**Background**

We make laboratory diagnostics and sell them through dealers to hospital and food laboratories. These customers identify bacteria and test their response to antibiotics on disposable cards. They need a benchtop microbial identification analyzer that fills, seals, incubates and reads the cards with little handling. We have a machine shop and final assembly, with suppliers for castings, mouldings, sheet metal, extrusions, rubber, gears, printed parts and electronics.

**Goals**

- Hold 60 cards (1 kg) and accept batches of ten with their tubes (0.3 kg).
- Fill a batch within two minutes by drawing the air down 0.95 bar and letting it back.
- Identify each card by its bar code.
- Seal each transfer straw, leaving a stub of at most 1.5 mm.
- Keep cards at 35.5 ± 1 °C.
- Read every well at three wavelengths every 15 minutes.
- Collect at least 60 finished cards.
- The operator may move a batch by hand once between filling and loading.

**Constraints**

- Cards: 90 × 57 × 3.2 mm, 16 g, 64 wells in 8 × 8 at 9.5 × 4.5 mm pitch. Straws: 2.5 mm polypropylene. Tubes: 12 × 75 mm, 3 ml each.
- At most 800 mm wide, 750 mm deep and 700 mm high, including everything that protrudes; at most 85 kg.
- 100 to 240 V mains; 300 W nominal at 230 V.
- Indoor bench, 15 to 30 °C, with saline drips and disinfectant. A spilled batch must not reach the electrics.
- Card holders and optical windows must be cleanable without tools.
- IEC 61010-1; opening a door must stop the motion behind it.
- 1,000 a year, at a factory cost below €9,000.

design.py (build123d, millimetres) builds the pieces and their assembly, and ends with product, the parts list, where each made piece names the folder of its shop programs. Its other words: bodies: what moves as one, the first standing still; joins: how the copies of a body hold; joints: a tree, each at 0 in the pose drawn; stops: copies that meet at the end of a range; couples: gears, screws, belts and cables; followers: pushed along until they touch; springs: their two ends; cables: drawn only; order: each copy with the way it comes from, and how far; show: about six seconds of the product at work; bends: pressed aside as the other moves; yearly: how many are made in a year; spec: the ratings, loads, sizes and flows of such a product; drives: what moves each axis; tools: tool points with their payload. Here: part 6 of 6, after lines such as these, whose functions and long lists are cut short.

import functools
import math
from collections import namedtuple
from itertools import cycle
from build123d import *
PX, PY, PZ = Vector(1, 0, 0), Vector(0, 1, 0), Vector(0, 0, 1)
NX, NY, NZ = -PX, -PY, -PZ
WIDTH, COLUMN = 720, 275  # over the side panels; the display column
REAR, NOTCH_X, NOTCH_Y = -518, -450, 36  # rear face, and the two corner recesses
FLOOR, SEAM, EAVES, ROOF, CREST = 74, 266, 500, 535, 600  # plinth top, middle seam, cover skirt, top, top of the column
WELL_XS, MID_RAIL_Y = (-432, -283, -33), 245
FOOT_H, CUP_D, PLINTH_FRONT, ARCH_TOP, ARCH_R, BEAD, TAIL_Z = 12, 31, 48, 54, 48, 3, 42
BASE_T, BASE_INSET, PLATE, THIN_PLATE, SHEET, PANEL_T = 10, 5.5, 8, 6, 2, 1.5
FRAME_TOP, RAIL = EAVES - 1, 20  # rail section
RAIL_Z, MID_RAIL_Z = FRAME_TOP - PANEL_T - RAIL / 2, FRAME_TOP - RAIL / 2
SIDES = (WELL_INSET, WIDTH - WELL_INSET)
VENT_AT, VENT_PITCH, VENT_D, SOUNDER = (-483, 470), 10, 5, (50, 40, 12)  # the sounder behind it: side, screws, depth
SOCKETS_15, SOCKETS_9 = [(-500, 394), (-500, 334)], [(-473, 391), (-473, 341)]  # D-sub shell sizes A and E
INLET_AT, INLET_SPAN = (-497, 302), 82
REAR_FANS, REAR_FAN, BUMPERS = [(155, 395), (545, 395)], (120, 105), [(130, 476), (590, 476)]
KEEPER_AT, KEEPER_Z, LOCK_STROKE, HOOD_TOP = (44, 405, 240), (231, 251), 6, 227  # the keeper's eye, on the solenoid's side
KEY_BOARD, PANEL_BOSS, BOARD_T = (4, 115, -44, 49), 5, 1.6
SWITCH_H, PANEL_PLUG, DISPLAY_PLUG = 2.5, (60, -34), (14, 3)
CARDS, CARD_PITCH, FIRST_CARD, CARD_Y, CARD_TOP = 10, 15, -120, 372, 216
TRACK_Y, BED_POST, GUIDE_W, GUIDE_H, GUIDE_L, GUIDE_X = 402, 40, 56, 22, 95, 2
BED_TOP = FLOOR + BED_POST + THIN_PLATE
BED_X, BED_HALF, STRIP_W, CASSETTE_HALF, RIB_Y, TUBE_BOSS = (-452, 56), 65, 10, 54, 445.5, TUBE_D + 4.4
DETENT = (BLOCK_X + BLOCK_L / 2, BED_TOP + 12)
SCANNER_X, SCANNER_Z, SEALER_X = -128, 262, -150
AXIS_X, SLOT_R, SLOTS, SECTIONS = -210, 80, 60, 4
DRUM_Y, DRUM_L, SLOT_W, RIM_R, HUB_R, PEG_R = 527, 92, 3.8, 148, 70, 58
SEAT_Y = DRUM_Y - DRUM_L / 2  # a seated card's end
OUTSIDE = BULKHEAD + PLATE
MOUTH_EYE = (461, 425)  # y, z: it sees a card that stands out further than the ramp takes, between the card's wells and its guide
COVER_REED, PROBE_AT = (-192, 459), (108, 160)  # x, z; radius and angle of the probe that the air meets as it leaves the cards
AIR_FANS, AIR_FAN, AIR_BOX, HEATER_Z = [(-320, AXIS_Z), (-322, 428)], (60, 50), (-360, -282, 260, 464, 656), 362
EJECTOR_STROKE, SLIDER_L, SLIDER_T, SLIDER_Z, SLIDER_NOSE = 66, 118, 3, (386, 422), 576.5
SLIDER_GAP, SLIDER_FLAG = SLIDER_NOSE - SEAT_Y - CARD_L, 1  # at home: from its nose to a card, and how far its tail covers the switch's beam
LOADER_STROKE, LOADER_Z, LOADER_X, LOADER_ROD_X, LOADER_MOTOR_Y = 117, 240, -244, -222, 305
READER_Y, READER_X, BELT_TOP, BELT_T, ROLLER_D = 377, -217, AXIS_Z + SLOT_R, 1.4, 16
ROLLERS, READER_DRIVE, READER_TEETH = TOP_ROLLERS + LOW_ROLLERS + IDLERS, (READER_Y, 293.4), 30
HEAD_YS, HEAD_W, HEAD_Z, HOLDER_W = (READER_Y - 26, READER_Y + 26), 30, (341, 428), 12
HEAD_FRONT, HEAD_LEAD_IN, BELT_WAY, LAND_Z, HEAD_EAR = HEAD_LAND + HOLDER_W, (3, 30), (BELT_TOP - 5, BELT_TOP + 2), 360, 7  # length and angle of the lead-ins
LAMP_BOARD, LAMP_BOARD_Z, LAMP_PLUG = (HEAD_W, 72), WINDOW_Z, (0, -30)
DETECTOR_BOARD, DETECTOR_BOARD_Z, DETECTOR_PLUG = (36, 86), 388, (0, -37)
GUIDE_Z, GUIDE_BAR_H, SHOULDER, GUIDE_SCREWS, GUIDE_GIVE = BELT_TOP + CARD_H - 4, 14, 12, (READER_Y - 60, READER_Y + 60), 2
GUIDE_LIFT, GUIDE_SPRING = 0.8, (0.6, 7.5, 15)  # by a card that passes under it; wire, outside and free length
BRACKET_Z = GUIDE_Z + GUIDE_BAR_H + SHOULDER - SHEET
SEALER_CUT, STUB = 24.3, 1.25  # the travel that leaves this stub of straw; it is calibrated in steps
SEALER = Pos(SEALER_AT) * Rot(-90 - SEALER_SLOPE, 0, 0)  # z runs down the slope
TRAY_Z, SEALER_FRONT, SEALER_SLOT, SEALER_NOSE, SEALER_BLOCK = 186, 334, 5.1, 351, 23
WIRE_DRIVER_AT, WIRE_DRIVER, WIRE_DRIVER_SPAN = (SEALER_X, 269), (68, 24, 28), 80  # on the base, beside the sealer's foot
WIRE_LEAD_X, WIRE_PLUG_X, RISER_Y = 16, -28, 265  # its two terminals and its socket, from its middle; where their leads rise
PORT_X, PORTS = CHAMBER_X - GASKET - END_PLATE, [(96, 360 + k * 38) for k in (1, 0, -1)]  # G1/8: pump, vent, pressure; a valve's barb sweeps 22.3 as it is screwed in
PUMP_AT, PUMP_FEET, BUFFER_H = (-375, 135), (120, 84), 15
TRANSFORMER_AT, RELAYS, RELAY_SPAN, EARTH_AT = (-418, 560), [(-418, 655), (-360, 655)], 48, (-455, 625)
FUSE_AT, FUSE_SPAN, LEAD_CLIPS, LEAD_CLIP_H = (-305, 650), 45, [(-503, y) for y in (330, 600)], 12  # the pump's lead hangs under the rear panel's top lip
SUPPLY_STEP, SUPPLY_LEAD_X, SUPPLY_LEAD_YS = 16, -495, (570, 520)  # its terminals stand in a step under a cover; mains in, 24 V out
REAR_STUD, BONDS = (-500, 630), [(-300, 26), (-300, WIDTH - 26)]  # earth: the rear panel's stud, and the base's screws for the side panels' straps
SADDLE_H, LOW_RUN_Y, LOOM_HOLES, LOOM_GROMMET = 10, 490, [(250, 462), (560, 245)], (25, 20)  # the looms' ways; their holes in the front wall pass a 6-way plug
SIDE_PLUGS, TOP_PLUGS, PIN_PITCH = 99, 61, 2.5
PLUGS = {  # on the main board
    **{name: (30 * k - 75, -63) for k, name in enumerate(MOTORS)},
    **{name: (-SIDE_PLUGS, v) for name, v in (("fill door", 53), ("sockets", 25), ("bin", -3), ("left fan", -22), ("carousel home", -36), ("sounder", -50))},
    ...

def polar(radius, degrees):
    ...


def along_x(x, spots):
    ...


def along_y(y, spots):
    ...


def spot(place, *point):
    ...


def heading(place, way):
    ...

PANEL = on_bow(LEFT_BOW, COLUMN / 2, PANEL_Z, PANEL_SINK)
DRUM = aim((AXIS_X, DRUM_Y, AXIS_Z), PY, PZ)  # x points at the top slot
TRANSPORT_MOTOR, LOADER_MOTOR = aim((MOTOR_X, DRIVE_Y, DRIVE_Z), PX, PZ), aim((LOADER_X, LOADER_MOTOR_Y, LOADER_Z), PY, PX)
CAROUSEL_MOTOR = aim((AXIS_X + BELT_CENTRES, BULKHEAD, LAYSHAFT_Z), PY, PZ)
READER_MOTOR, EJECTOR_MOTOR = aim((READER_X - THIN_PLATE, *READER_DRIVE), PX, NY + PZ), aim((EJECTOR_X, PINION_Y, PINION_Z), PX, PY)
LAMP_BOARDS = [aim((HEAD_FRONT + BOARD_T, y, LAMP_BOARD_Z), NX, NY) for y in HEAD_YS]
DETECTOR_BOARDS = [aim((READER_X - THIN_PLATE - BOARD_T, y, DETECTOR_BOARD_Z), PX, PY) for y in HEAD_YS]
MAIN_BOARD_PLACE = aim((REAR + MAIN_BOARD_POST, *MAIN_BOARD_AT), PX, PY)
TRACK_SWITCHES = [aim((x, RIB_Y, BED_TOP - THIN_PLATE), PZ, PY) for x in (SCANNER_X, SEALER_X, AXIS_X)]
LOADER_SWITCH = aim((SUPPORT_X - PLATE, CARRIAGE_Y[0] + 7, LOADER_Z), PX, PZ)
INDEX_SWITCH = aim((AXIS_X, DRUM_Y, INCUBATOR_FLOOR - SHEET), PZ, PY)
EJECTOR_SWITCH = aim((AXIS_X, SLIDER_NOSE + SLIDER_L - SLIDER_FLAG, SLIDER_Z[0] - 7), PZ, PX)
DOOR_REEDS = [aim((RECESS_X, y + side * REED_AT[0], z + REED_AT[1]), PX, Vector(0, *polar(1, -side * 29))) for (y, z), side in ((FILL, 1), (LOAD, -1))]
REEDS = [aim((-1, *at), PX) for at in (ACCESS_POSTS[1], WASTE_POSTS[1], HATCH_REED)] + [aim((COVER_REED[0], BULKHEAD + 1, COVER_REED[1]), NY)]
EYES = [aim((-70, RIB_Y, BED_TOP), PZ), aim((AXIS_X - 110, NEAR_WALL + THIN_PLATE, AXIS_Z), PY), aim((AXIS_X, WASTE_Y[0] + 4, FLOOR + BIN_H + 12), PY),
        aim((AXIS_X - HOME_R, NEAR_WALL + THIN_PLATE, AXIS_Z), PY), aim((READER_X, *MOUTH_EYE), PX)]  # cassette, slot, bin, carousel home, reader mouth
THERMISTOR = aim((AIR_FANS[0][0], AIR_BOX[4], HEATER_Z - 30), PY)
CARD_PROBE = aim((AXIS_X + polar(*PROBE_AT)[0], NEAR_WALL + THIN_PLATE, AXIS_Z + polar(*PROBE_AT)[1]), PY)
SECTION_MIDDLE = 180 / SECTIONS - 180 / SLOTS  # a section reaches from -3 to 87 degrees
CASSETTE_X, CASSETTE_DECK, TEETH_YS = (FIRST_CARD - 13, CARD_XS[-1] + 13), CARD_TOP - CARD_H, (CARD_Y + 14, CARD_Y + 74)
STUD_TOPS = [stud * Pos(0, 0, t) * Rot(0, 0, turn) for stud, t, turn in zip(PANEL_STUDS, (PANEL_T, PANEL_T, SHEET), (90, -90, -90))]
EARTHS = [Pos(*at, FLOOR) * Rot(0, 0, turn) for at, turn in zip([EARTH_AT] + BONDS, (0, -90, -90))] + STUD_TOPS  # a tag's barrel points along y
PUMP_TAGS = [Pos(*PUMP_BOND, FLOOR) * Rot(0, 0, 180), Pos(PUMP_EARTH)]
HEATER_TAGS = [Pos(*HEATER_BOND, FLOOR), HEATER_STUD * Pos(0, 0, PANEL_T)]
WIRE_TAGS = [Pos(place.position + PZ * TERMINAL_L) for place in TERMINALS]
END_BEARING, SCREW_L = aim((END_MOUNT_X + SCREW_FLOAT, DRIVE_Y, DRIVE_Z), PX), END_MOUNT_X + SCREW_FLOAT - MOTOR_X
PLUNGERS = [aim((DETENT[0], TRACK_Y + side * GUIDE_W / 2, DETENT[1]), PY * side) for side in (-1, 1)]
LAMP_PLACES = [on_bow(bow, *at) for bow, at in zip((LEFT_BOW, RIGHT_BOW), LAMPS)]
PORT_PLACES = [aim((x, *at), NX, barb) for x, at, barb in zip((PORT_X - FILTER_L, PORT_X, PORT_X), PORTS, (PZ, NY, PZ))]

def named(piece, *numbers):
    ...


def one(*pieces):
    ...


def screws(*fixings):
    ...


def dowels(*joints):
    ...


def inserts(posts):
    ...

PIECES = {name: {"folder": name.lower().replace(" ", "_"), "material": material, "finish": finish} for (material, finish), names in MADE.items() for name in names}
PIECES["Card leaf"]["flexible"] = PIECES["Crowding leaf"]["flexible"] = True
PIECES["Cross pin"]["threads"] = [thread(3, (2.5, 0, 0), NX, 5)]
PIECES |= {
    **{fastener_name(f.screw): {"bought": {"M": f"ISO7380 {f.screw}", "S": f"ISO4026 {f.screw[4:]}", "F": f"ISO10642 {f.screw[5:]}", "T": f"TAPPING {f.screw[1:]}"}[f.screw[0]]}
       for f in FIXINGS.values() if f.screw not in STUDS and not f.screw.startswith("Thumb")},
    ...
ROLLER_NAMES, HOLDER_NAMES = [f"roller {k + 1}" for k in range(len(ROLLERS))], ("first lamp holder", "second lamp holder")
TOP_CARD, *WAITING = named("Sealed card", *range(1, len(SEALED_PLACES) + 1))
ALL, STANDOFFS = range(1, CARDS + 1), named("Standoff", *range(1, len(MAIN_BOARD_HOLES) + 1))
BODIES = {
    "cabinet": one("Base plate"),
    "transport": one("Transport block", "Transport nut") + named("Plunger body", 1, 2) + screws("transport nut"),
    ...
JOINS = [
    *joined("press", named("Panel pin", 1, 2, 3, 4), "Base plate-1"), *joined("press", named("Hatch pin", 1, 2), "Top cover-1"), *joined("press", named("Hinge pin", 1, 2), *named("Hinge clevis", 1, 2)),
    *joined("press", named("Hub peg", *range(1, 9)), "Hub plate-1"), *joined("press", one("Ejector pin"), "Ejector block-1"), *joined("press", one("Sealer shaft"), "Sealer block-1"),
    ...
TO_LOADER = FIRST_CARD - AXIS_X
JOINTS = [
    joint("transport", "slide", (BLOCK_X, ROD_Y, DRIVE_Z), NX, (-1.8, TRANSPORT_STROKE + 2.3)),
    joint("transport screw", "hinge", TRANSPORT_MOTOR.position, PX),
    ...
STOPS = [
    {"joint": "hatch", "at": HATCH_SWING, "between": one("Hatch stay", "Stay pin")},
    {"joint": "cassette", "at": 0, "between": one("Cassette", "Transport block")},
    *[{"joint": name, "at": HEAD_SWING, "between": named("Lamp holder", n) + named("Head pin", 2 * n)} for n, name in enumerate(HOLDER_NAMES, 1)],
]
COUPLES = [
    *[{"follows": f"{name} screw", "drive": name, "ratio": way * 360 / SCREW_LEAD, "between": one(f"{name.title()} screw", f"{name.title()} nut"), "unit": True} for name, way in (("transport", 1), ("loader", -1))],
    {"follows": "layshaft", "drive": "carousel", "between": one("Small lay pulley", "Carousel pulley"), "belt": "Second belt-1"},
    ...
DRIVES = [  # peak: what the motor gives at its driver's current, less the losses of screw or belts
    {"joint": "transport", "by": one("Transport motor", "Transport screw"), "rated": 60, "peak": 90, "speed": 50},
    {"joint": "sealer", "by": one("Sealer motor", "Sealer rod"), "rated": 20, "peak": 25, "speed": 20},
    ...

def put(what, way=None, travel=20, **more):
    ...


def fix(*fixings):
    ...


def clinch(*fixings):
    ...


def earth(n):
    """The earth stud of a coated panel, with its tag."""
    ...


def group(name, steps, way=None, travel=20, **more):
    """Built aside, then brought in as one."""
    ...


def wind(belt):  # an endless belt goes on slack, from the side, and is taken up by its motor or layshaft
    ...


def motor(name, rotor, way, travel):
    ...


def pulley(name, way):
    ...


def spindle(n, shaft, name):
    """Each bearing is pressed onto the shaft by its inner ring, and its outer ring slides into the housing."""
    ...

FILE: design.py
def optical_head(n):
    holder = put(f"Lamp holder-{n}") + put(named("Head window", 2 * n) + named("Head magnet", 2 * n), NX, 5)
    steps = put(f"Optical head-{n}") + put(named("Head window", 2 * n - 1) + named("Head magnet", 2 * n - 1), PX, 25) + group(f"holder {n}", holder, PX, 25)
    return group(f"head {n}", steps + put(named("Head pin", 2 * n - 1, 2 * n), PY, HEAD_W + 2), PX, 25)


def fascia(front, name, n, more):
    """A fixed front with its round door; the hinge goes in from behind, the door from the front."""
    side = front.split()[0].lower()
    hinge = put(f"Hinge clevis-{n}") + put(f"Hinge arm-{n}", PX, 40) + put(f"Hinge pin-{n}", PZ, 50) + fix(f"{name} clevis posts")
    door = put(f"Door plate-{n}") + put(named("Door magnet", 2 * n - 1, 2 * n), NX, 5) + (put("Door seal", NX, 10) if n == 1 else put("Lock keeper", NX, 10) + fix("keeper"))
    door += put(f"Door shell-{n}", PX, 10) + fix(f"{name} shell")
    steps = put(front) + put(inserts(f"{side} posts"), NX, 10) + fix(f"{side} posts") + put(named("Door catch", n) + named("Door switch", n), PX, 60) + fix(f"{name} catch", f"{name} switch")
    steps += put(f"Signal lamp-{n}", heading(LAMP_PLACES[n - 1], PZ), 30) + put(f"Lamp nut-{n}", heading(LAMP_PLACES[n - 1], NZ), 22) + more
    steps += group(f"{name} hinge", hinge, NX, 120) + fix(f"{name} clevis") + group(f"{name} door", door, PX, 70) + fix(f"{name} arm")
    return group(f"{side} front", steps, PX, 130) + fix(f"{side} fascia", f"{name} clevis feet")


def cover_door(name):
    """The hinge goes onto the wall, then the door onto the hinge."""
    steps = put(f"{name.title()} door") + put(inserts(f"{name} posts") + inserts(f"{name} bar"), NX, 10) + fix(f"{name} posts", f"{name} magnets")
    steps += put(f"{name.title()} hinge bar", NX, 60) + fix(f"{name} bar")
    return put(one(f"{name.title()} hinge fixed leaf", f"{name.title()} hinge moving leaf"), PX, 20) + fix(f"{name} hinge") + group(f"{name} door", steps, PX, 130) + put(screws(f"{name} leaf"), NX, 24)


UP_SLOPE, PANEL_BACK = heading(SEALER, NZ), heading(PANEL, NZ)
TRANSPORT_STEPS = (
    put("Motor mount") + motor("Transport motor", "Transport screw", NX, SCREW_L + 20) + put("Transport rod", PX, 12)
    + group("carrier", put("Transport block") + put("Transport nut", PX, 15) + fix("transport nut"), PX, 70)
    + put(one("End bearing outer ring", "End bearing inner ring"), PX, 10) + put("End mount", PX, 12) + fix("transport rod"))
BED_STEPS = put("Track bed") + put(named("Slotted switch", 1, 2, 3), NZ, 16) + fix("track switches", "bed saddles") + put("Reflex sensor-1", NZ, 10) + put("Cassette guide-1", PZ, 5) + fix("track guide")
EJECTOR_STEPS = (put("Ejector block") + put("Ejector pin", PX, 22) + motor("Ejector motor", "Ejector rotor", NX, 28) + put("Ejector slider", PX, 10) + put("Pinion", PX, 14) + fix("pinion")
                 + put("Ejector cover", PX, 10) + fix("ejector cover") + group("ejector home", put("Switch plate") + put("Slotted switch-6", PZ, 5) + fix("ejector switch"), NZ, 20) + fix("switch plate"))
AIR_STEPS = (put("Air box") + put("Earth stud-4", NY, 14) + put("Air heater", NY, 55) + fix("heater") + put("Grommet", PY, 6) + put(named("Grommet", 2, 3), NX, 6) + put("Thermistor", PY, 18) + put("Nut M4", NY, 14)
             + put("Toothed washer-10", PY, 14) + put("Earth tag-10", PY, 14) + put("Nut M4-5", PY, 14))
INCUBATOR_STEPS = (
    put("Bulkhead") + spindle(1, "Carousel shaft", "main housing") + spindle(2, "Layshaft", "lay housing") + motor("Carousel motor", "Carousel rotor", NY, 28) + group("ejector", EJECTOR_STEPS, PY, 40) + fix("ejector")
    + put("Reed switch-4", PY, 10) + put(one("Bulkhead liner", "Plenum liner"), NY, 70) + put("Plenum", NY, 70) + fix("plenum")
    + group("hub", put("Hub plate") + put(named("Hub peg", *range(1, 9)), NY, 12), NY, 10) + fix("hub")
    + put("Shim", PY, 45) + pulley("Large lay pulley", PY) + pulley("Motor pulley", PY) + wind("First belt")
    + put("Spacer sleeve", PY, 45) + pulley("Small lay pulley", PY) + pulley("Carousel pulley", PY) + wind("Second belt")
    + put(named("Air fan", 1, 2), PY, 10) + fix("air fans") + group("air box", AIR_STEPS, PY, 40) + fix("air box")
    + [step for n in range(2, SECTIONS + 1) for step in put(f"Carousel section-{n}", NY, 100)] + put(screws("sections")[1:], NY, 10) + put(WAITING, NY, 100)
    + group("floor", put("Incubator floor") + clinch("incubator floor") + put("Floor liner", PZ, 170) + put("Front liner", NX, 10), NY, 130) + fix("front, Bulkhead") + put("Slotted switch-5", NZ, 16) + fix("index switch"))
TOP_SECTION = (  # it goes in as the user puts each one back: through the open quarter, along its middle radius
    group("top section", put("Carousel section") + put(TOP_CARD, NY, 100), heading(DRUM, Vector(*polar(1, SECTION_MIDDLE))), 160) + put(screws("sections")[:1], NY, 10))
SHELL_STEPS = put("Incubator shell") + put("Rear liner", PX, 150) + put("Roof liner", NZ, 10)
COVER_STEPS = put("Incubator cover") + put("Seating ramp", PY, 30) + fix("ramp") + put("Cover magnet", NZ, 5)
LOADER_STEPS = (put("Loader mount") + motor("Loader motor", "Loader screw", NY, 170) + put("Loader rod", PY, 12) + fix("loader rod")
                + group("pusher", put("Loader carriage") + put("Loader nut", NY, 15) + fix("loader nut") + put("Loader finger", PX, 5) + fix("finger"), PY, 165))
READER_STEPS = (
    put("Reader plate") + put(dowels("heads"), NX, 12) + put("Reflex sensor-5", NX, 10) + motor("Reader motor", "Reader rotor", NX, 28) + pulley("Reader pulley", PX) + optical_head(1) + optical_head(2)
    + put(named("Detector board", 1, 2), NX, 5) + fix("detectors") + put(named("Lamp board", 1, 2), PX, 5) + fix("lamps")
    + put(named("Roller", *range(1, len(ROLLERS) + 1)), PX, 30) + fix("rollers") + wind("Reader belt")
    + group("guide", put("Card guide") + put(inserts("guide bar"), PZ, 20) + put(named("Guide spring", 1, 2), PZ, 5) + put("Guide bracket", PZ, 5) + fix("guide bar"), PZ, 30) + fix("guide bracket"))
WALL_STEPS = (put("Incubator wall") + put(dowels("support wall"), PY, 12) + put(one("Wall liner", "Inner liner"), PY, 5) + put(named("Reflex sensor", 2, 4) + one("Card probe"), NY, 12)
              + put("Crowding leaf", NY, 5) + fix("crowding leaf"))
SUPPORT_STEPS = (
    put("Support wall") + put(dowels("loader mount"), NX, 18) + put("Slotted switch-4", NX, 16) + fix("loader switch") + group("loader", LOADER_STEPS, PX, 30) + fix("loader mount", "reader posts")
    + group("reader", READER_STEPS, PX, 60) + fix("reader") + group("near wall", WALL_STEPS, PY, 40) + fix("support edge")
    + group("scanner", put("Scanner bracket") + put("Barcode scanner", PZ, 5) + fix("scanner"), NY, 10) + fix("scanner bracket"))
HOT_WIRE_STEPS = (put("Wire holder") + put(named("Wire terminal", 1, 2), PZ, 24) + put("Cutting wire", NZ, 10) + fix("wire clamp, rear", "wire clamp, front")
                  + put(named("Wire tag", 1, 2), PZ, 5) + fix("wire tags"))
SEALER_HEAD = (
    put("Sealer block") + put("Sealer shaft", -UP_SLOPE, 10) + put("Sealer carriage", -UP_SLOPE, 60) + put("Cross pin", PX, 32) + put(named("Clip", 1, 2), UP_SLOPE, 8)
    + motor("Sealer motor", "Sealer rod", UP_SLOPE, 30)
    + group("hot wire", HOT_WIRE_STEPS, PY, 10) + put("Card leaf", PY, 5) + fix("wire holder"))
SEALER_STEPS = (put("Sealer housing") + clinch("shield, rear", "shield, front") + group("tray", put("Chain tray") + clinch("chain tray, rear", "chain tray, front"), NY, 60)
                + fix("chain tray, rear", "chain tray, front") + group("sealer head", SEALER_HEAD, PZ, 160) + fix("sealer block, rear", "sealer block, front")
                + put("Sealer shield", PY, 60) + fix("shield, rear", "shield, front") + put("Sealer cover", heading(SEALER, NY), 30) + fix("sealer cover"))
CHAMBER_STEPS = (put("Vacuum chamber") + put("Cassette guide-2", path=[[0, 0, 1], [120, 0, 0]]) + put(named("Sealing washer", 1, 2), NZ, 5) + fix("chamber guide") + put("End gasket", NX, 5) + put("End plate", NX, 5)
                 + fix("end plate") + put(one("Intake filter", "Vent valve", "Pressure sensor"), NX, 10) + put("Pump valve", NX, 10))
WASTE_STEPS = (put("Waste housing") + clinch("chute back", "chute front") + put("Partition", PY, 20) + fix("shelf") + put("Reflex sensor-3", NY, 10) + put("Chute back", PZ, 10) + fix("chute back") + put("Chute front", PX, 20) + fix("chute front")
               + group("chamber", CHAMBER_STEPS, PZ, 150) + fix("chamber") + put("Waste back", NX, 20) + fix("waste back"))  # the chamber is set to the door with a feeler gauge
PANEL_STEPS = put("Control panel", PX, 30) + put("Display", PANEL_BACK, 10) + fix("display") + put("Keymat", PANEL_BACK, 12) + put("Key board", PANEL_BACK, 5) + fix("key board")
FRONT_STEPS = (  # it is built aside, where a driver reaches all its screws from behind; it comes off again as one
    put("Front wall") + put(named("Wall magnet", 1, 2) + named("Reed switch", 1, 2, 3), NX, 10) + put(named("Loom grommet", 1, 2), PX, 12)
    + group("hood", put("Load hood") + put(one("Lock solenoid", "Lock plunger"), PZ, 5) + fix("lock"), PX, 10) + fix("hood")
    + put(named("Side rail", 1, 2) + one("Middle rail"), NX, 10) + fix("side rails, front", "middle rail, front", "middle saddles", "side saddles") + put("Stay pin", PY, 25)
    + fascia("Lower fascia", "load", 2, put("Door bumper", PX, 60)) + fascia("Left fascia", "fill", 1, PANEL_STEPS) + cover_door("access") + cover_door("waste"))
REAR_STEPS = (put("Rear panel") + clinch("cover, rear", "rear cover", "bumpers", "inlet", "lead clips") + put(STANDOFFS, NX, 12) + earth(3)
              + put(one("Power supply", "Terminal cover"), PX, 40) + fix("supply") + put("Rear cover", NX, 5) + fix("rear cover")
              + put("Main board", PX, 40) + fix("main board", "lead clips") + put(named("Rear fan", 1, 2), PX, 40) + put(named("Fan guard", 1, 2), NX, 5)
              + fix("rear fans", "bumpers") + put(named("Socket 15", 1, 2) + named("Socket 9", 1, 2), NY, 12) + fix("sockets") + put("Sounder", PY, 20) + fix("sounder") + put("Mains inlet", PY, 46) + fix("inlet"))
CASSETTE_STEPS = put("Cassette") + put(named("Test tube", *ALL), PZ, 45) + put(named("Card", *ALL), PZ, 30) + put(named("Straw", *ALL), PZ, 80)
LID_STEPS = put("Top cover") + group("hatch", put("Hatch") + put("Hatch magnet", NX, 10), PZ, 50) + put("Hatch pin-1", NY, 30) + put("Hatch pin-2", PY, 30) + put("Hatch stay", NZ, 50) + fix("stay")
PLINTH_STEPS = put("Plinth") + put(named("Foot", 1, 2, 3, 4), NZ, 5) + put(named("Nut M5", 1, 2, 3, 4), PZ, 60) + fix("feet")
ORDER = (  # the base lies on an open stand, so that a driver reaches it from below; dowels hold each module in its place, and the plinth goes on last
    put("Base plate") + put(dowels("motor mount", "end mount", "incubator wall", "bulkhead"), PZ, 18) + fix("base saddles") + put("Drip tray", PZ, 30) + fix("drip tray") + put("Drain cap", NZ, 12)
    + put(named("Relay", 1, 2) + one("Fuse holder", "Wire driver") + named("Toothed washer", 1, 2, 3, 7, 9), PZ, 20) + put(named("Earth tag", 1, 2, 3, 7, 9), PZ, 10) + fix("relays", "fuse holder", "wire driver", "earth")
    + group("transport", TRANSPORT_STEPS, PZ, 20) + fix("motor mount", "end mount", "bed posts") + group("bed", BED_STEPS, PZ, 50) + put(named("Guide strip", 1, 2), PZ, 5) + fix("bed")
    + [step for n, place in enumerate(PLUNGERS, 1) for step in put(named("Plunger body", n) + named("Plunger ball", n), heading(place, PZ), 20)]
    + group("incubator", INCUBATOR_STEPS, PZ, 100) + fix("bulkhead") + group("support", SUPPORT_STEPS, PZ, 420) + fix("support foot", "near wall", "front, Incubator wall")
    + group("shell", SHELL_STEPS, NX, 150) + fix("rear, Incubator wall", "rear, Bulkhead", "roof, Incubator wall", "roof, Bulkhead", "incubator floor")
    + TOP_SECTION + group("cover", COVER_STEPS, PZ, 200) + fix("incubator cover")
    + group("sealer", SEALER_STEPS, PZ, 300) + fix("sealer") + group("waste", WASTE_STEPS, NY, 150) + fix("partition", "waste housing", "waste back, foot", "pump buffers")
    + put(one("Vacuum pump", "Transformer"), PZ, 20) + put("Toothed washer-8", PZ, 5) + put("Earth tag-8", PZ, 5) + fix("pump", "pump earth", "transformer")
    + group("rear panel", REAR_STEPS, PZ, 450) + fix("rear panel") + put(named("Panel pin", 1, 2, 3, 4), PZ, 15)
    + group("cassette", CASSETTE_STEPS, PX, 220, aside={f"Plunger ball-{n}": list(heading(place, NZ) * 1.3) for n, place in enumerate(PLUNGERS, 1)}) + put("Waste bin", PX, 280)
    + group("front", FRONT_STEPS, PX, 600) + fix("front wall", "side rails, rear", "middle rail, rear")
    + [step for n, way in ((1, NY), (2, PY)) for step in group(f"side {n}", put(f"Side panel-{n}") + earth(n), path=[[0, 0, 5], list(way * 40)])] + fix("left cover post", "middle cover post")
    + group("lid", LID_STEPS, PZ, 110) + fix("cover, sides", "cover, middle", "cover, rear", "cover, hump") + group("plinth", PLINTH_STEPS, NZ, 30) + fix("plinth"))

# ---------------------------------------------------------------- cables
# Rails: mains 100 to 240 V, 600 W peak, from the fused and switched inlet; 230 V 1.3 A from the autotransformer, which has a thermal fuse, through a fuse T 1.6 A;
# 24 V 8.5 A from the power supply, through a fuse of 5 A (4.2 A flow with everything on); 5 V 1 A from the main board. Base, rear panel, side panels, pump and the heater's air box each have an earth wire.
# No plug gets 24 V but through a branch fuse: fans 1.5 A; valves, lock, lamps, sounder and solid state relays 1 A; sensors 0.5 A; guard switches 0.25 A; hot wire 1 A. The 5 V looms have one of 2 A.
# Pump and air heater: one solid state relay each, switched from plug "relays", and never both at once. The six steppers: one TMC2226 each on the main board (24 V, 0.3 to 1.5 A peak by its sense resistors), at the plug of the axis' name.
# Hot wire: a step-down module at the sealer's foot holds 7.3 A in it (0.8 V), and is fed, switched and read at plug "wire"; the moving leads are extra-flexible 1.5 mm2. Fans: 24 V at "fans" and "left fan".
# Valves, door lock, signal lamps and sounder: one MOSFET each, at "vacuum", "lock", "load door", "fill door" and "sounder".
# Inputs: three slotted switches and the cassette sensor at "track", loader and carousel home, index switch, slot sensor, card probe and heater thermistor at "incubator", bin sensor, pressure at "vacuum", six reed switches.
# The carousel indexes only while the slotted switch at "ejector home" sees the slider, and the sensor at "reader mouth" sees no card.
# I2C: key board 0x20 and display at "panel"; lamp boards 0x22 and 0x23, detector boards 0x48 and 0x49 at "optics". Scanner and rear sockets: serial.
# The reed switches of access door, hatch and incubator cover, in series, hold a relay that feeds all drivers; that of the load door holds a second one behind it, which feeds transport, sealer, loader and wire.
# A MOSFET in series with each relay is the second channel: the same reed switches open it, and it ramps its rail up at about 2 A once the contact has closed without current.
# The controller reads reed switches, contact and rail of each guard, and stops for good if they disagree.
# There is no stop button. Transport and sealer find home on their end stops. Each fascia has plugs of its own, which pass the grommets.
def cable(d, finish, *corners, moving=0, rider="sealer"):
    """A cable along straight runs with round bends; its first runs may ride on a moving body."""
    corners = [Vector(c) for c in corners]
    points = []
    for k, (a, b) in enumerate(zip(corners, corners[1:])):
        way, bend = (b - a).normalized(), min(4 * d, (b - a).length / (1 + (0 < k < len(corners) - 2)))
        ends = [a + way * bend * (k > 0), b - way * bend * (k < len(corners) - 2)]
        points += [[rider if k < moving else "cabinet", list(p), list(way)] for p in ends[:1 + ((ends[1] - ends[0]).length > 1)]]
    return {"d": d, "finish": finish, "through": points}


def loom(plug, d, *corners, finish="grey plastic", pin=0, **riding):
    """A lead that ends at its plug on the main board, so many pins from the plug's middle."""
    u, v = PLUGS[plug]
    at = (u, v + pin * PIN_PITCH) if abs(u) == SIDE_PLUGS else (u + pin * PIN_PITCH, v)
    return cable(d, finish, *corners, spot(MAIN_BOARD_PLACE, *at, 42), spot(MAIN_BOARD_PLACE, *at, BOARD_T + 7), **riding)


def leads(plug, pin, *corners):
    """The two wires of a load or a switch, side by side."""
    return [loom(plug, 1.6, *[Vector(c) + Vector(0.8, 0.8, 0.8) * side for c in corners], finish=finish, pin=pin + side / 2) for side, finish in ((1, "red plastic"), (-1, "black plastic"))]


def motor_lead(name, motor, side, length, *corners):
    return loom(name, 4, spot(motor, 0, -side / 2 - 4, 4.5 - length), spot(motor, 0, -side / 2 - 22, 4.5 - length), *corners, finish="black plastic")


MAINS, EARTH, INLET_Y, RELAY_TOP = "black rubber", "#7fb02a plastic", WIDTH - NOTCH_Y - 42, FLOOR + 26
OVER_CHUTE, UNDER_RAIL = (MID_RAIL_Y, FRAME_TOP - RAIL - SADDLE_H), (SIDES[1], RAIL_Z - RAIL / 2 - SADDLE_H)  # the looms' ways to the rear
CLIP_RUN = (LEAD_CLIPS[0][0], FRAME_TOP - SHEET - LEAD_CLIP_H)
OVER_READER, RIGHT_RUN, DRIVER_TOP, LOW_RUN = 475, 672, FLOOR + WIRE_DRIVER[2] + 2, (LOW_RUN_Y, FLOOR + SADDLE_H)
UNDER_BED = [(x, RIB_Y, BED_TOP - THIN_PLATE - SADDLE_H - 4) for x in (-120, -503)] + [(-503, RIB_Y, 235)]  # the track's looms hang over the drip tray
TO_REAR = along_x(-60, [OVER_CHUTE]) + along_x(-330, [OVER_CHUTE])
UPPER_HOLE, LOWER_HOLE = [[(x, y, z) for x in (25, -30)] for y, z in LOOM_HOLES]
BY_THE_RIGHT = [(-30, UNDER_RAIL[0], LOOM_HOLES[1][1]), (-60, *UNDER_RAIL), (-400, *UNDER_RAIL), (-435, 660, 440)]


def strap(a, b):
    """An earth wire between two tags, with a loop that lets the panel be set aside."""
    ends = [[spot(tag, 0, y, z) for y, z in ((16, 2.5), (28, 2.5), (28, 95))] for tag in (a, b)]
    return cable(3, EARTH, *ends[0], *ends[1][::-1])


CABLES = [
    *[strap(*tags) for tags in zip(EARTHS[1:], STUD_TOPS[:2])],
    cable(3, EARTH, *[spot(PUMP_TAGS[0], 0, y, z) for y, z in ((16, 2.5), (32, 2.5))], *[spot(PUMP_TAGS[1], 0, y, z) for y, z in ((32, 2.5), (16, 2.5))]),
    cable(3, EARTH, *[spot(HEATER_TAGS[0], 0, y, z) for y, z in ((16, 2.5), (34, 2.5), (34, 110))], *[spot(HEATER_TAGS[1], 0, y, 2.5) for y in (55, 16)]),
    cable(3, EARTH, (INLET_AT[0] + 6, INLET_Y, 270), (INLET_AT[0] + 6, REAR_STUD[1], 270), *[spot(STUD_TOPS[2], 0, y, z) for y, z in ((28, 95), (28, 2.5), (16, 2.5))]),
    cable(6, MAINS, (INLET_AT[0], INLET_Y, 280), (INLET_AT[0], 618, 280), (INLET_AT[0], 618, 86), *[(SUPPLY_LEAD_X, SUPPLY_LEAD_YS[0], z) for z in (86, 112)]),
    cable(6, MAINS, (INLET_AT[0], INLET_Y, 300), (INLET_AT[0], 618, 300), (-440, 585, 300), (-440, 585, FLOOR + 62)),
    cable(3, EARTH, (INLET_AT[0], INLET_Y, 270), (INLET_AT[0], 628, 270), (EARTH_AT[0], 660, 200), (EARTH_AT[0], 660, 77), (EARTH_AT[0], EARTH_AT[1] + 16, 77)),
    cable(5, MAINS, (-400, 585, FLOOR + 62), (-400, 585, 175), (-400, FUSE_AT[1] - 10, 175), (FUSE_AT[0], FUSE_AT[1] - 10, 175), (FUSE_AT[0], FUSE_AT[1] - 10, FLOOR + 18)),
    *[cable(5, MAINS, (FUSE_AT[0], FUSE_AT[1] + 10, FLOOR + 18), (FUSE_AT[0], FUSE_AT[1] + 10, 140), (x + 13 * side, y - 13, 140), (x + 13 * side, y - 13, RELAY_TOP)) for (x, y), side in zip(RELAYS, (1, -1))],
    cable(6, MAINS, (RELAYS[0][0] - 13, RELAYS[0][1] - 13, RELAY_TOP), (-431, 642, 150), (-470, 650, 200), (-470, 650, 430), (CLIP_RUN[0], 650, CLIP_RUN[1]), (CLIP_RUN[0], 295, CLIP_RUN[1]),
          (-470, 228, 430), (-470, 228, 139), (PUMP_AT[0], 228, 139), (PUMP_AT[0], PUMP_AT[1] + 40, 139)),
    cable(4, MAINS, (RELAYS[1][0] + 13, RELAYS[1][1] - 13, RELAY_TOP), (-347, 642, 150), (-320, 690, 220), (-320, 690, HEATER_Z + 28), (-320, 632, HEATER_Z + 28), (-320, 632, HEATER_Z + 14)),
    cable(10, "clear", (PUMP_AT[0] + 52, PUMP_AT[1], 225), (PUMP_AT[0] + 52, PUMP_AT[1], 455), spot(PORT_PLACES[0], 455 - PORTS[0][1], 0, 18), spot(PORT_PLACES[0], 22, 0, 18)),
    loom("supply", 5, *along_x(SUPPLY_LEAD_X, [(SUPPLY_LEAD_YS[1], 112), (SUPPLY_LEAD_YS[1], 86), (475, 86), (475, 240)]), finish="red plastic"),
    *[loom("relays", 3, (x - 13, y + 13, RELAY_TOP), (x - 13, y + 13, 255)) for x, y in RELAYS],
    motor_lead("transport", TRANSPORT_MOTOR, 42.3, 48, (-505.5, 431, 235)),
    motor_lead("loader", LOADER_MOTOR, 42.3, 34, (LOADER_X, 345, 298), (-300, 345, 298)),
    motor_lead("reader", READER_MOTOR, 42.3, 34, (-310, 400, 335)),
    motor_lead("carousel", CAROUSEL_MOTOR, 42.3, 40, (-185, *LOW_RUN), (-460, *LOW_RUN), (-460, LOW_RUN[0], 245)),
    motor_lead("ejector", EJECTOR_MOTOR, 35.2, 28, (-251.5, RIGHT_RUN, 375), (-435, RIGHT_RUN, 375)),
    loom("sealer", 4, spot(SEALER, 0, -13, -22), spot(SEALER, 0, -32, -22), (SEALER_X, *OVER_CHUTE), TO_REAR[1], finish="black plastic"),
    *[cable(3, "red plastic", spot(tag, 0, 4.9, 10), spot(tag, 0, 4.9, 24),
            *along_x(SEALER_X + side * WIRE_LEAD_X, [(346, 284), (322, 232), (300, TRAY_Z + 6), (RISER_Y, TRAY_Z + 6), (RISER_Y, DRIVER_TOP)]), moving=3) for side, tag in zip((-1, 1), WIRE_TAGS)],
    loom("wire", 4, *along_x(SEALER_X + WIRE_PLUG_X, [(RISER_Y, DRIVER_TOP), (RISER_Y, 440), OVER_CHUTE]), TO_REAR[1]),
    *[loom("track", 2.5, spot(place, 0, 0, -3), (place.position.X, *UNDER_BED[0][1:]), *UNDER_BED[1:]) for place in TRACK_SWITCHES],
    loom("track", 2.5, spot(EYES[0], 0, 0, -21), spot(EYES[0], 0, 0, -32), spot(EYES[0], -22, 0, -32), *UNDER_BED),
    loom("ejector home", 2.5, spot(EJECTOR_SWITCH, 0, 0, -3), *[(x, y, 355) for x, y in (tuple(EJECTOR_SWITCH.position)[:2], (-240, RIGHT_RUN), (-435, RIGHT_RUN))]),
    loom("reader mouth", 2.5, spot(EYES[4], 0, 0, -21), *along_y(MOUTH_EYE[0], [(-252, MOUTH_EYE[1]), (-252, OVER_READER), (-330, OVER_READER)])),
    loom("loader home", 2.5, spot(LOADER_SWITCH, 0, 0, -3), spot(LOADER_SWITCH, 0, 0, -40)),
    loom("incubator", 2.5, spot(INDEX_SWITCH, 0, 0, -3), (AXIS_X, DRUM_Y, LOW_RUN[1]), (-240, *LOW_RUN), (-460, *LOW_RUN), (-460, LOW_RUN[0], 245)),
    *[loom("incubator", 2.5, spot(place, 0, 0, -21), spot(place, 0, 0, -36)) for place in (EYES[1], CARD_PROBE)],
    loom("incubator", 2.5, spot(THERMISTOR, 0, 0, 4), *[(x, RIGHT_RUN, THERMISTOR.position.Z) for x in (THERMISTOR.position.X, -435)]),
    *leads("cover", 0, spot(REEDS[3], 0, 0, -25), *[(x, RIGHT_RUN, COVER_REED[1]) for x in (COVER_REED[0], -435)]),
    *leads("sounder", 0, *[(VENT_AT[0], y, VENT_AT[1]) for y in (NOTCH_Y + SHEET + SOUNDER[2], 75)], (-462, 110, 440)),
    loom("carousel home", 2.5, spot(EYES[3], 0, 0, -21), spot(EYES[3], 0, 0, -36), (-262, 410, 345), (-310, 400, 345)),
    loom("bin", 2.5, spot(EYES[2], 0, 0, -21), spot(EYES[2], 0, 0, -32), (-420, 10, 202), (-440, 60, 250)),
    *[wire for pin, (x, z) in zip((-2, 0), AIR_FANS) for wire in leads("fans", pin, (x - AIR_FAN[0] / 2, OUTSIDE + 14, z), (-420, OUTSIDE + 14, z))],
    *[wire for plug, (y, z), side in zip(("left fan", "fans"), REAR_FANS, (1, -1)) for wire in leads(plug, 1 - side, (REAR + 24, y + side * REAR_FAN[0] / 2, z), (REAR + 24, y + side * 70, z))],
    *[wire for pin, place in zip((2.5, 0.5), PORT_PLACES) for wire in leads("vacuum", pin, spot(place, 0, 0, 60), spot(place, 0, 0, 200))],
    loom("vacuum", 3, spot(PORT_PLACES[2], 0, 0, 36), spot(PORT_PLACES[2], 0, 0, 200), pin=-2),
    loom("scanner", 3, (SCANNER_X, 440, SCANNER_Z + 26), (SCANNER_X, 440, OVER_READER), (-330, 440, OVER_READER)),

    *[loom("optics", 3, spot(place, *LAMP_PLUG, -6), spot(place, *LAMP_PLUG, -22), *[(x, y, z) for x, z in ((HEAD_FRONT + 24, 385), (HEAD_FRONT + 24, OVER_READER), (-330, OVER_READER))], moving=1, rider=name)
      for place, name, y in zip(LAMP_BOARDS, HOLDER_NAMES, (READER_Y - 3, READER_Y + 3))],
    *[loom("optics", 3, spot(place, *DETECTOR_PLUG, -6), spot(place, *DETECTOR_PLUG, -90)) for place in DETECTOR_BOARDS],
    loom("panel", 4, spot(PANEL, *PANEL_PLUG, -13), spot(PANEL, *PANEL_PLUG, -30), *UPPER_HOLE, *TO_REAR),
    cable(2, "grey plastic", spot(PANEL, -20, 3, -10.6), spot(PANEL, -20, 3, -24), spot(PANEL, *DISPLAY_PLUG, -24), spot(PANEL, *DISPLAY_PLUG, -13)),
    *leads("fill door", 1, spot(LAMP_PLACES[0], 0, 0, -22), spot(LAMP_PLACES[0], 0, 0, -36), *UPPER_HOLE, *TO_REAR),
    *leads("fill door", -1, DOOR_REEDS[0].position, spot(DOOR_REEDS[0], 0, 0, -25), (25, 235, 440), *UPPER_HOLE, *TO_REAR),
    *[wire for pin, place in zip((1, -1), REEDS) for wire in leads("doors", pin, spot(place, 0, 0, -25), spot(place, 0, 0, -45), (-45, place.position.Y, 440), *TO_REAR)],
    *leads("hatch", 0, spot(REEDS[2], 0, 0, -25), spot(REEDS[2], 0, 0, -39), (-40, 670, UNDER_RAIL[1]), *BY_THE_RIGHT[1:]),
    *leads("load door", -1, spot(LAMP_PLACES[1], 0, 0, -22), spot(LAMP_PLACES[1], 0, 0, -36), *LOWER_HOLE, *BY_THE_RIGHT),
    *leads("load door", 1, DOOR_REEDS[1].position, spot(DOOR_REEDS[1], 0, 0, -37), *LOWER_HOLE, *BY_THE_RIGHT),
    *leads("lock", 0, Vector(KEEPER_AT) + PY * 33, Vector(KEEPER_AT) + PY * 60, *LOWER_HOLE, *BY_THE_RIGHT),
    *[loom("sockets", 4, (x, NOTCH_Y + 8, z), (x, NOTCH_Y + 30, z), (-462, 110, z)) for x, z in SOCKETS_15 + SOCKETS_9],
]

product = {
    "name": "Automated microbial identification analyzer", "yearly": 1000,
    "pieces": PIECES, "bodies": BODIES, "joins": JOINS, "joints": JOINTS, "stops": STOPS, "couples": COUPLES, "drives": DRIVES, "cables": CABLES, "order": ORDER,
    "followers": [{"joint": name, "between": [f"Plunger ball-{n}", "Cassette-1"], "toward": -1} for n, name in enumerate(("left ball", "right ball"), 1)],
    "springs": [{"copy": f"Guide spring-{n}", "from": ["card guide", [AXIS_X, y, GUIDE_Z + GUIDE_BAR_H]], "to": ["cabinet", [AXIS_X, y, BRACKET_Z]]} for n, y in enumerate(GUIDE_SCREWS, 1)],
    "bends": [[straw, "Cutting wire-1"] for straw in named("Straw", *ALL)] + [[leaf, card] for leaf in one("Card leaf", "Crowding leaf") for card in named("Card", *ALL)]
    + [one("Door seal", "Vacuum chamber")],
    "tools": [{"on": "Transport block-1", "at": [DETENT[0], TRACK_Y, CASSETTE_DECK], "payload_kg": 0.3}, {"on": "Hub plate-1", "at": list(DRUM.position), "payload_kg": 1}],
    "show": [{"move": {"access door": 110, "hatch": 100, "waste door": 100, "lock": LOCK_STROKE, "card guide": GUIDE_LIFT}, "seconds": 0.9},
             {"move": {"sealer": SEALER_CUT, "ejector": EJECTOR_STROKE, "top card": EJECTOR_STROKE - SLIDER_GAP}, "seconds": 0.7},
             {"move": {"transport": 200, "ejector": 0, "top card": 190, "reader": 780}, "seconds": 1.4},
             {"move": {"sealer": 0, "top card": 0, "reader": -360}, "seconds": 0.9},
             {"move": {"transport": TO_LOADER, "carousel": 10 * 360 / SLOTS, "card guide": 0}, "seconds": 1.3},
             {"move": {"loader": LOADER_STROKE, "first card": SEAT_Y - CARD_Y}, "seconds": 0.9},
             {"move": {"loader": 0}, "seconds": 0.5}],
    "spec": {"size": [680, WIDTH + 2 * BEAD, CREST], "grams": 75000, "volts": 230, "watts": 300, "hot": {"Air heater-1": 120, "Cutting wire-1": 360},
             "loads": [{"in": "Vacuum chamber-1", "bar": 0.95}],  # a vacuum, so the air presses from outside
             "flows": [{"of": "air", "bar": 0.95, "in": list(spot(PORT_PLACES[1], 20, 0, 18)), "out": list(spot(PORT_PLACES[0], 20, 0, 18)), "bore": 3}]},
}
